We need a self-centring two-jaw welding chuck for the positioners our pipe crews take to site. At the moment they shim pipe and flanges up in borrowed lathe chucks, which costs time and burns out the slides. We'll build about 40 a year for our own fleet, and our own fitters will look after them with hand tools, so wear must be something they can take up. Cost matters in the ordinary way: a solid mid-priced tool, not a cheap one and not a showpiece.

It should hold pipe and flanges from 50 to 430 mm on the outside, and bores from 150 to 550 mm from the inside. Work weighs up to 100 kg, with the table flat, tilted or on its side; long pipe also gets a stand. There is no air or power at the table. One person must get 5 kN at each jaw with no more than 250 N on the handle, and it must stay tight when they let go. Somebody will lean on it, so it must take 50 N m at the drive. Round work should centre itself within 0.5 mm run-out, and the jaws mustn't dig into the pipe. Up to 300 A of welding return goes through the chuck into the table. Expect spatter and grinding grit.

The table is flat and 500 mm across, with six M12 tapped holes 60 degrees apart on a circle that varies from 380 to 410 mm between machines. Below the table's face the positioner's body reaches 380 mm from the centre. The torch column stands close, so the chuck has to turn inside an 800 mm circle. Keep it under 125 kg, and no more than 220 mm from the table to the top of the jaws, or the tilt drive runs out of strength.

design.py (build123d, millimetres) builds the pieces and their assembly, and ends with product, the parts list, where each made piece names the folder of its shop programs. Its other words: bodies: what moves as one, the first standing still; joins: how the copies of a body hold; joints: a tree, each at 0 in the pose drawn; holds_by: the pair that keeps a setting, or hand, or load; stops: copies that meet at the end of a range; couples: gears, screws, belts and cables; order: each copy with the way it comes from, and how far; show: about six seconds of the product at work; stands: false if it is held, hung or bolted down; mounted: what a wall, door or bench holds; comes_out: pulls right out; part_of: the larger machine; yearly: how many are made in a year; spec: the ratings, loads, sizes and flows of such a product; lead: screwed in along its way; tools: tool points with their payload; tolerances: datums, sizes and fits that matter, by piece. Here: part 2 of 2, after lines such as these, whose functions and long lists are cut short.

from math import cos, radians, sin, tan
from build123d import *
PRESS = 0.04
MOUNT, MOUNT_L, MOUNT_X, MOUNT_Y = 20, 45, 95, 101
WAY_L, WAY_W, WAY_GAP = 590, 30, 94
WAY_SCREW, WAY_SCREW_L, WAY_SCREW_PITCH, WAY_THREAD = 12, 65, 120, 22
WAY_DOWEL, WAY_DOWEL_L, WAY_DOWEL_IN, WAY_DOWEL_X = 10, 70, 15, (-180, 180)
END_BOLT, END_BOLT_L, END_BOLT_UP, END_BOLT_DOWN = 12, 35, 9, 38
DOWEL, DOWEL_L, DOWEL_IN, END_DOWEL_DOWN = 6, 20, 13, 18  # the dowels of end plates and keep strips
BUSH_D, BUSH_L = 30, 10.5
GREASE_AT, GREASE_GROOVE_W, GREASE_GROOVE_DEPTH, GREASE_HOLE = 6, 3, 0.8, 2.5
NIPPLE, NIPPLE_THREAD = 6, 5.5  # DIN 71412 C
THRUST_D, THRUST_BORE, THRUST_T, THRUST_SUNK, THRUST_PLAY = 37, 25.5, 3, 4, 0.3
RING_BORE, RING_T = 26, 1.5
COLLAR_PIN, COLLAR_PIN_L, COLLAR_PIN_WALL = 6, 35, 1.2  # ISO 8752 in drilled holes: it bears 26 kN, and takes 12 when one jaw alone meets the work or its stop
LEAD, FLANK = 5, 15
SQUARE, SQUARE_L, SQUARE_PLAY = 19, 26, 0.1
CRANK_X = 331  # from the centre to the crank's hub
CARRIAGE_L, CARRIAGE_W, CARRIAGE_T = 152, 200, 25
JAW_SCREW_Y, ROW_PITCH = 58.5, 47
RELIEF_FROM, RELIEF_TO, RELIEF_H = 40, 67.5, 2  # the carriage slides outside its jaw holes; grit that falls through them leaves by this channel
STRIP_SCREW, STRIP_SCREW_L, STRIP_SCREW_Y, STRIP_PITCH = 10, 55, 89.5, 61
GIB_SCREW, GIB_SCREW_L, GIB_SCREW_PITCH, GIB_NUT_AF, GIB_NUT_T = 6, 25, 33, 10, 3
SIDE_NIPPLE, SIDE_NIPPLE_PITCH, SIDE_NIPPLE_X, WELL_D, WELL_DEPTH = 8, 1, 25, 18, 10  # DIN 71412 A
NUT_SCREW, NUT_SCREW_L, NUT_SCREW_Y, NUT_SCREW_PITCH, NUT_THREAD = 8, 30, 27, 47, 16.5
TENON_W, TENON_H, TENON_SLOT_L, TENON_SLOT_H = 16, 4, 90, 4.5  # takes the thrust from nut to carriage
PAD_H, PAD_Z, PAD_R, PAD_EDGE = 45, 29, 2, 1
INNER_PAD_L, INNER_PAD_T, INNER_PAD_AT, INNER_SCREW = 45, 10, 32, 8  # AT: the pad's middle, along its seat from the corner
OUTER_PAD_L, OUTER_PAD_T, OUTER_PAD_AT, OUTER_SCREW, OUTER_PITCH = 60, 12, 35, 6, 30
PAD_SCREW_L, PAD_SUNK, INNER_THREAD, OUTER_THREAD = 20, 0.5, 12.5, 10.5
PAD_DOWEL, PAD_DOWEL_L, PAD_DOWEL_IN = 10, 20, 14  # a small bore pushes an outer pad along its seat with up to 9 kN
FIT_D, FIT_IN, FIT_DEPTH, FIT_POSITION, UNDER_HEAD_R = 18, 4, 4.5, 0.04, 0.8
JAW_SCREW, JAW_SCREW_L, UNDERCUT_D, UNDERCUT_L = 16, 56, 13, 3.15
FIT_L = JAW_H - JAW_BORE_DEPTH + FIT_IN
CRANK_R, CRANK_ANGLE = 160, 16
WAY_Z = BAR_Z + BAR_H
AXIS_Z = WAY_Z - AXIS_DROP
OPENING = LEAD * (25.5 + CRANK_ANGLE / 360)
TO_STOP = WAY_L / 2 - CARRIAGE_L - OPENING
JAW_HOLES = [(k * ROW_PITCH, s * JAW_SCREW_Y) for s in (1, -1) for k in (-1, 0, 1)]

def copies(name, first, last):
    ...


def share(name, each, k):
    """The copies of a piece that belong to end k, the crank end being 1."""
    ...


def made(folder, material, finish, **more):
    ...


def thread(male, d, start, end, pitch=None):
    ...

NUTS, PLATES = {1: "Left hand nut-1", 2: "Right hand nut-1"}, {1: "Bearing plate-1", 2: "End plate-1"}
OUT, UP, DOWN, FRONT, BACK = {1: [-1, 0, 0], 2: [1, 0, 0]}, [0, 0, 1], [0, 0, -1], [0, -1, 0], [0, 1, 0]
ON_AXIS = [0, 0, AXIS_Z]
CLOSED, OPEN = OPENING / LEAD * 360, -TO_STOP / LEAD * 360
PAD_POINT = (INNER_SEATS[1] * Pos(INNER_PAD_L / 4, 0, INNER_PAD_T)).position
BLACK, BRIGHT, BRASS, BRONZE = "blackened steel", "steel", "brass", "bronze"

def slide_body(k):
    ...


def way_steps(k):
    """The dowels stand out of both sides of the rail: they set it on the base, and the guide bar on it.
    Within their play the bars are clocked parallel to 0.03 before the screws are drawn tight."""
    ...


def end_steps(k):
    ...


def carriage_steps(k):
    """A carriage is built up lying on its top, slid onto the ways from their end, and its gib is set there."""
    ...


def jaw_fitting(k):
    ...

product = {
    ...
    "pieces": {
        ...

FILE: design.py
        "End plate": made("end_plate", "mild steel S235", BLACK),
        "Bush": made("bush", "phosphor bronze", BRONZE),
        "Thrust washer": made("thrust_washer", "phosphor bronze", BRONZE),
        "Collar": made("collar", "alloy steel 42CrMo4", BLACK),
        "Lead screw": made("lead_screw", "alloy steel 42CrMo4", BRIGHT),
        "Left hand nut": made("left_hand_nut", "phosphor bronze", BRONZE),
        "Right hand nut": made("right_hand_nut", "phosphor bronze", BRONZE),
        "Carriage": made("carriage", "steel C45", BRIGHT, threads=[thread(False, JAW_SCREW, [x, y, CARRIAGE_T - FIT_DEPTH], [x, y, RELIEF_H]) for x, y in JAW_HOLES]),
        "Keep strip": made("keep_strip", "phosphor bronze", BRONZE),
        "Gib holder": made("gib_holder", "phosphor bronze", BRONZE),
        "Gib": made("gib", "phosphor bronze", BRONZE),
        "Shim": made("shim", "stainless spring steel 301", "stainless steel"),
        "Jaw": made("jaw", "steel C45", BLACK),
        "Jaw screw": made("jaw_screw", "alloy steel 42CrMo4", "zinc steel", threads=[thread(True, JAW_SCREW, [0, 0, -FIT_L - UNDERCUT_L], [0, 0, -JAW_SCREW_L])]),
        "Inner pad": made("inner_pad", "brass C360", BRASS),
        "Outer pad": made("outer_pad", "brass C360", BRASS),
        "Crank": made("crank", "ductile iron", "#34373c paint"),
        "Grip": made("grip", "steel C45", "polished steel", set=True),
        "Mounting bolt": {"bought": f"ISO4017 M{MOUNT}x{MOUNT_L}", "finish": BLACK},
        "Mounting washer": {"bought": f"ISO7089 M{MOUNT}"},
        "End bolt": {"bought": f"ISO4017 M{END_BOLT}x{END_BOLT_L}"},
        "End washer": {"bought": f"ISO7089 M{END_BOLT}"},
        "Way screw": {"bought": f"ISO4762 M{WAY_SCREW}x{WAY_SCREW_L}"},
        "Nut screw": {"bought": f"ISO4762 M{NUT_SCREW}x{NUT_SCREW_L}", "finish": "zinc steel"},
        "Strip screw": {"bought": f"ISO4762 M{STRIP_SCREW}x{STRIP_SCREW_L}", "finish": "zinc steel"},
        "Gib screw": {"bought": f"ISO4026 M{GIB_SCREW}x{GIB_SCREW_L}"},
        "Gib nut": {"bought": f"ISO4035 M{GIB_SCREW}"},
        "Inner pad screw": {"bought": f"ISO10642 M{INNER_SCREW}x{PAD_SCREW_L}", "finish": "zinc steel"},
        "Outer pad screw": {"bought": f"ISO10642 M{OUTER_SCREW}x{PAD_SCREW_L}", "finish": "zinc steel"},
        "Way dowel": {"bought": f"ISO2338 {WAY_DOWEL}x{WAY_DOWEL_L}"},
        "End dowel": {"bought": f"ISO2338 {DOWEL}x{DOWEL_L}"},
        "Strip dowel": {"bought": f"ISO2338 {DOWEL}x{DOWEL_L}"},
        "Pad dowel": {"bought": f"ISO2338 {PAD_DOWEL}x{PAD_DOWEL_L}"},
        "Collar pin": {"bought": f"slotted spring pin ISO 8752 {COLLAR_PIN} x {COLLAR_PIN_L}", "material": "spring steel", "finish": BLACK, "grams": 5},
        "Shim ring": {"bought": f"shim ring DIN 988 {RING_BORE} x {THRUST_D} x {RING_T}", "material": "steel", "finish": BRIGHT, "grams": 6},
        "Grease nipple": {"bought": f"grease nipple DIN 71412 C M{NIPPLE}", "material": "steel", "finish": "zinc steel", "grams": 9,
                          "threads": [thread(True, NIPPLE, [0, 0, 0], [0, 0, -NIPPLE_THREAD])]},
        "Carriage nipple": {"bought": f"grease nipple DIN 71412 A M{SIDE_NIPPLE} x {SIDE_NIPPLE_PITCH}", "material": "steel", "finish": "zinc steel", "grams": 4,
                            "threads": [thread(True, SIDE_NIPPLE, [0, 0, 0], [0, 0, -NIPPLE_THREAD], SIDE_NIPPLE_PITCH)]},
    },
    "bodies": {
        "frame": ["Faceplate-1", "Base-1"],
        "screw": ["Lead screw-1", "Collar-1", "Collar pin-1", "Shim ring-1"],
        "crank": ["Crank-1", "Grip-1"],
        "near carriage": slide_body(1),
        "far carriage": slide_body(2),
    },
    "joins": [
        ["Grip-1", "Crank-1", "stake"], ["Collar pin-1", "Collar-1", "press"], ["Collar pin-1", "Lead screw-1", "press"],
        *[[f"Bush-{k}", PLATES[k], "press"] for k in (1, 2)],
        # Dowels are m6 in H7, a light drive fit; the piece that goes over each shuts it in
        *[[dowel, f"Bed rail-{k}", "press"] for k in (1, 2) for dowel in share("Way dowel", 2, 3 - k)],
        *[[dowel, f"Jaw-{k}", "press"] for k in (1, 2) for dowel in share("Pad dowel", 2, k)],
        *[[f"End dowel-{n}", f"Bed rail-{k}", "press"] for n, k in ((1, 1), (2, 2), (3, 2), (4, 1))],
        *[[dowel, f"Carriage-{k}", "press"] for k in (1, 2) for dowel in share("Strip dowel", 4, k)],
    ],
    # A jaw is also unbolted to turn it round or to set it in another row; that is no joint here
    "joints": [
        # Both threads lock themselves once the gripped work presses their flanks; an idle crank may sink until it hangs
        {"name": "screw", "type": "hinge", "on": "frame", "moves": "screw", "at": ON_AXIS, "axis": [1, 0, 0], "range": [OPEN, CLOSED], "holds_by": [NUTS[2], "Lead screw-1"]},
        {"name": "near jaw", "type": "slide", "on": "frame", "moves": "near carriage", "at": [-OPENING, 0, WAY_Z], "axis": OUT[2], "range": [-TO_STOP, OPENING]},
        {"name": "far jaw", "type": "slide", "on": "frame", "moves": "far carriage", "at": [OPENING, 0, WAY_Z], "axis": OUT[1], "range": [-TO_STOP, OPENING]},
        {"name": "crank off", "type": "slide", "on": "screw", "moves": "crank", "at": [-CRANK_X, 0, AXIS_Z], "axis": OUT[1], "range": [0, SQUARE_L + 12], "comes_out": True},
    ],
    "couples": [
        {"follows": "near jaw", "drive": "screw", "ratio": LEAD / 360, "between": [NUTS[1], "Lead screw-1"], "left": True},
        {"follows": "far jaw", "drive": "screw", "ratio": LEAD / 360, "between": [NUTS[2], "Lead screw-1"]},
    ],
    "stops": [
        {"joint": "screw", "at": OPEN, "between": ["Carriage-1", PLATES[1]]},
        {"joint": "screw", "at": CLOSED, "between": ["Carriage-1", "Carriage-2"]},
    ],
    "order": [
        {"put": ["Faceplate-1"]},
        {"put": ["Spigot-1"], "from": UP, "travel": 30},
        {"group": "chuck", "steps": [
            {"put": ["Base-1"]},
            *way_steps(1), *way_steps(2),
            {"put": copies("Way screw", 1, 10), "from": DOWN, "travel": 85},
            *carriage_steps(1), *carriage_steps(2),
            {"group": "spindle", "steps": [
                {"put": ["Lead screw-1"]},
                *[{"put": [NUTS[k]], "from": OUT[k], "travel": 48 * LEAD, "lead": LEAD if k == 2 else -LEAD, "at": ON_AXIS} for k in (1, 2)]]},
            # The spindle passes under the carriages and is lifted until the nuts' tenons enter their slots
            {"put": ["@spindle"], "path": [[0, 0, -TENON_H - 1], [WAY_L + 70, 0, 0]]},
            {"put": copies("Nut screw", 1, 8), "from": UP, "travel": 45},
            {"put": ["Shim ring-1"], "from": OUT[1], "travel": 90},
            *end_steps(1), *end_steps(2),
            {"put": ["Shim ring-2"], "from": OUT[1], "travel": 60},
            {"put": ["Thrust washer-1"], "from": OUT[1], "travel": 60},
            {"put": ["Collar-1"], "from": OUT[1], "travel": 60},
            {"put": ["Collar pin-1"], "from": [0, cos(radians(CRANK_ANGLE)), -sin(radians(CRANK_ANGLE))], "travel": 50},
            *jaw_fitting(1), *jaw_fitting(2)]},
        {"put": ["@chuck"], "from": UP, "travel": 40},
        {"put": copies("Mounting washer", 1, 4), "from": UP, "travel": 100},
        {"put": copies("Mounting bolt", 1, 4), "from": UP, "travel": 140},
        {"group": "handle", "steps": [{"put": ["Crank-1"]}, {"put": ["Grip-1"], "from": OUT[1], "travel": 30}]},
        {"put": ["@handle"], "from": OUT[1], "travel": 40},
    ],
    "show": [
        {"move": {"screw": OPEN}, "seconds": 1},
        {"move": {"screw": 20 * 360}, "seconds": 4, "steady": True},
        {"move": {"crank off": SQUARE_L + 12}, "seconds": 1},
    ],
    # Work rests on a pipe stand as well from 40 N m of overhang up, or from 12 N m if it is under 165 across.
    "tools": [{"on": f"Inner pad-{2 * k}", "at": [OUT[k][0] * (OPENING + CARRIAGE_L / 2 + ROW_PITCH + PAD_POINT.X), OUT[k][0] * PAD_POINT.Y, WAY_Z + CARRIAGE_T + PAD_Z],
               "payload_kg": 50} for k in (1, 2)],
    "spec": {
        "grams": 103000,
        "work": [{"drive": "screw", "by": "arm", "out": "far jaw", "travel": OPENING + TO_STOP, "newtons": 5000}],
        "loads": [{"joint": "screw", "newton_metres": 50}],
    },
    "tolerances": {
        "Bush": {"features": [{"at": [(BUSH_D + PRESS) / 2, 0, GREASE_AT / 2], "size": "js6"}]},
        "Carriage": {"features": [{"at": [x + FIT_D / 2, y, CARRIAGE_T - FIT_DEPTH / 2], "size": "H7", "position": FIT_POSITION} for x, y in JAW_HOLES]},
        "Jaw": {"features": [{"at": [FIT_D / 2, s * JAW_SCREW_Y, FIT_L / 2], "size": "H7", "position": FIT_POSITION} for s in (1, -1)]},
    },
    "stands": False,
    "mounted": ["Faceplate-1"],  # by the positioner's own M12 bolts through the slots
    "part_of": "welding positioner",
}
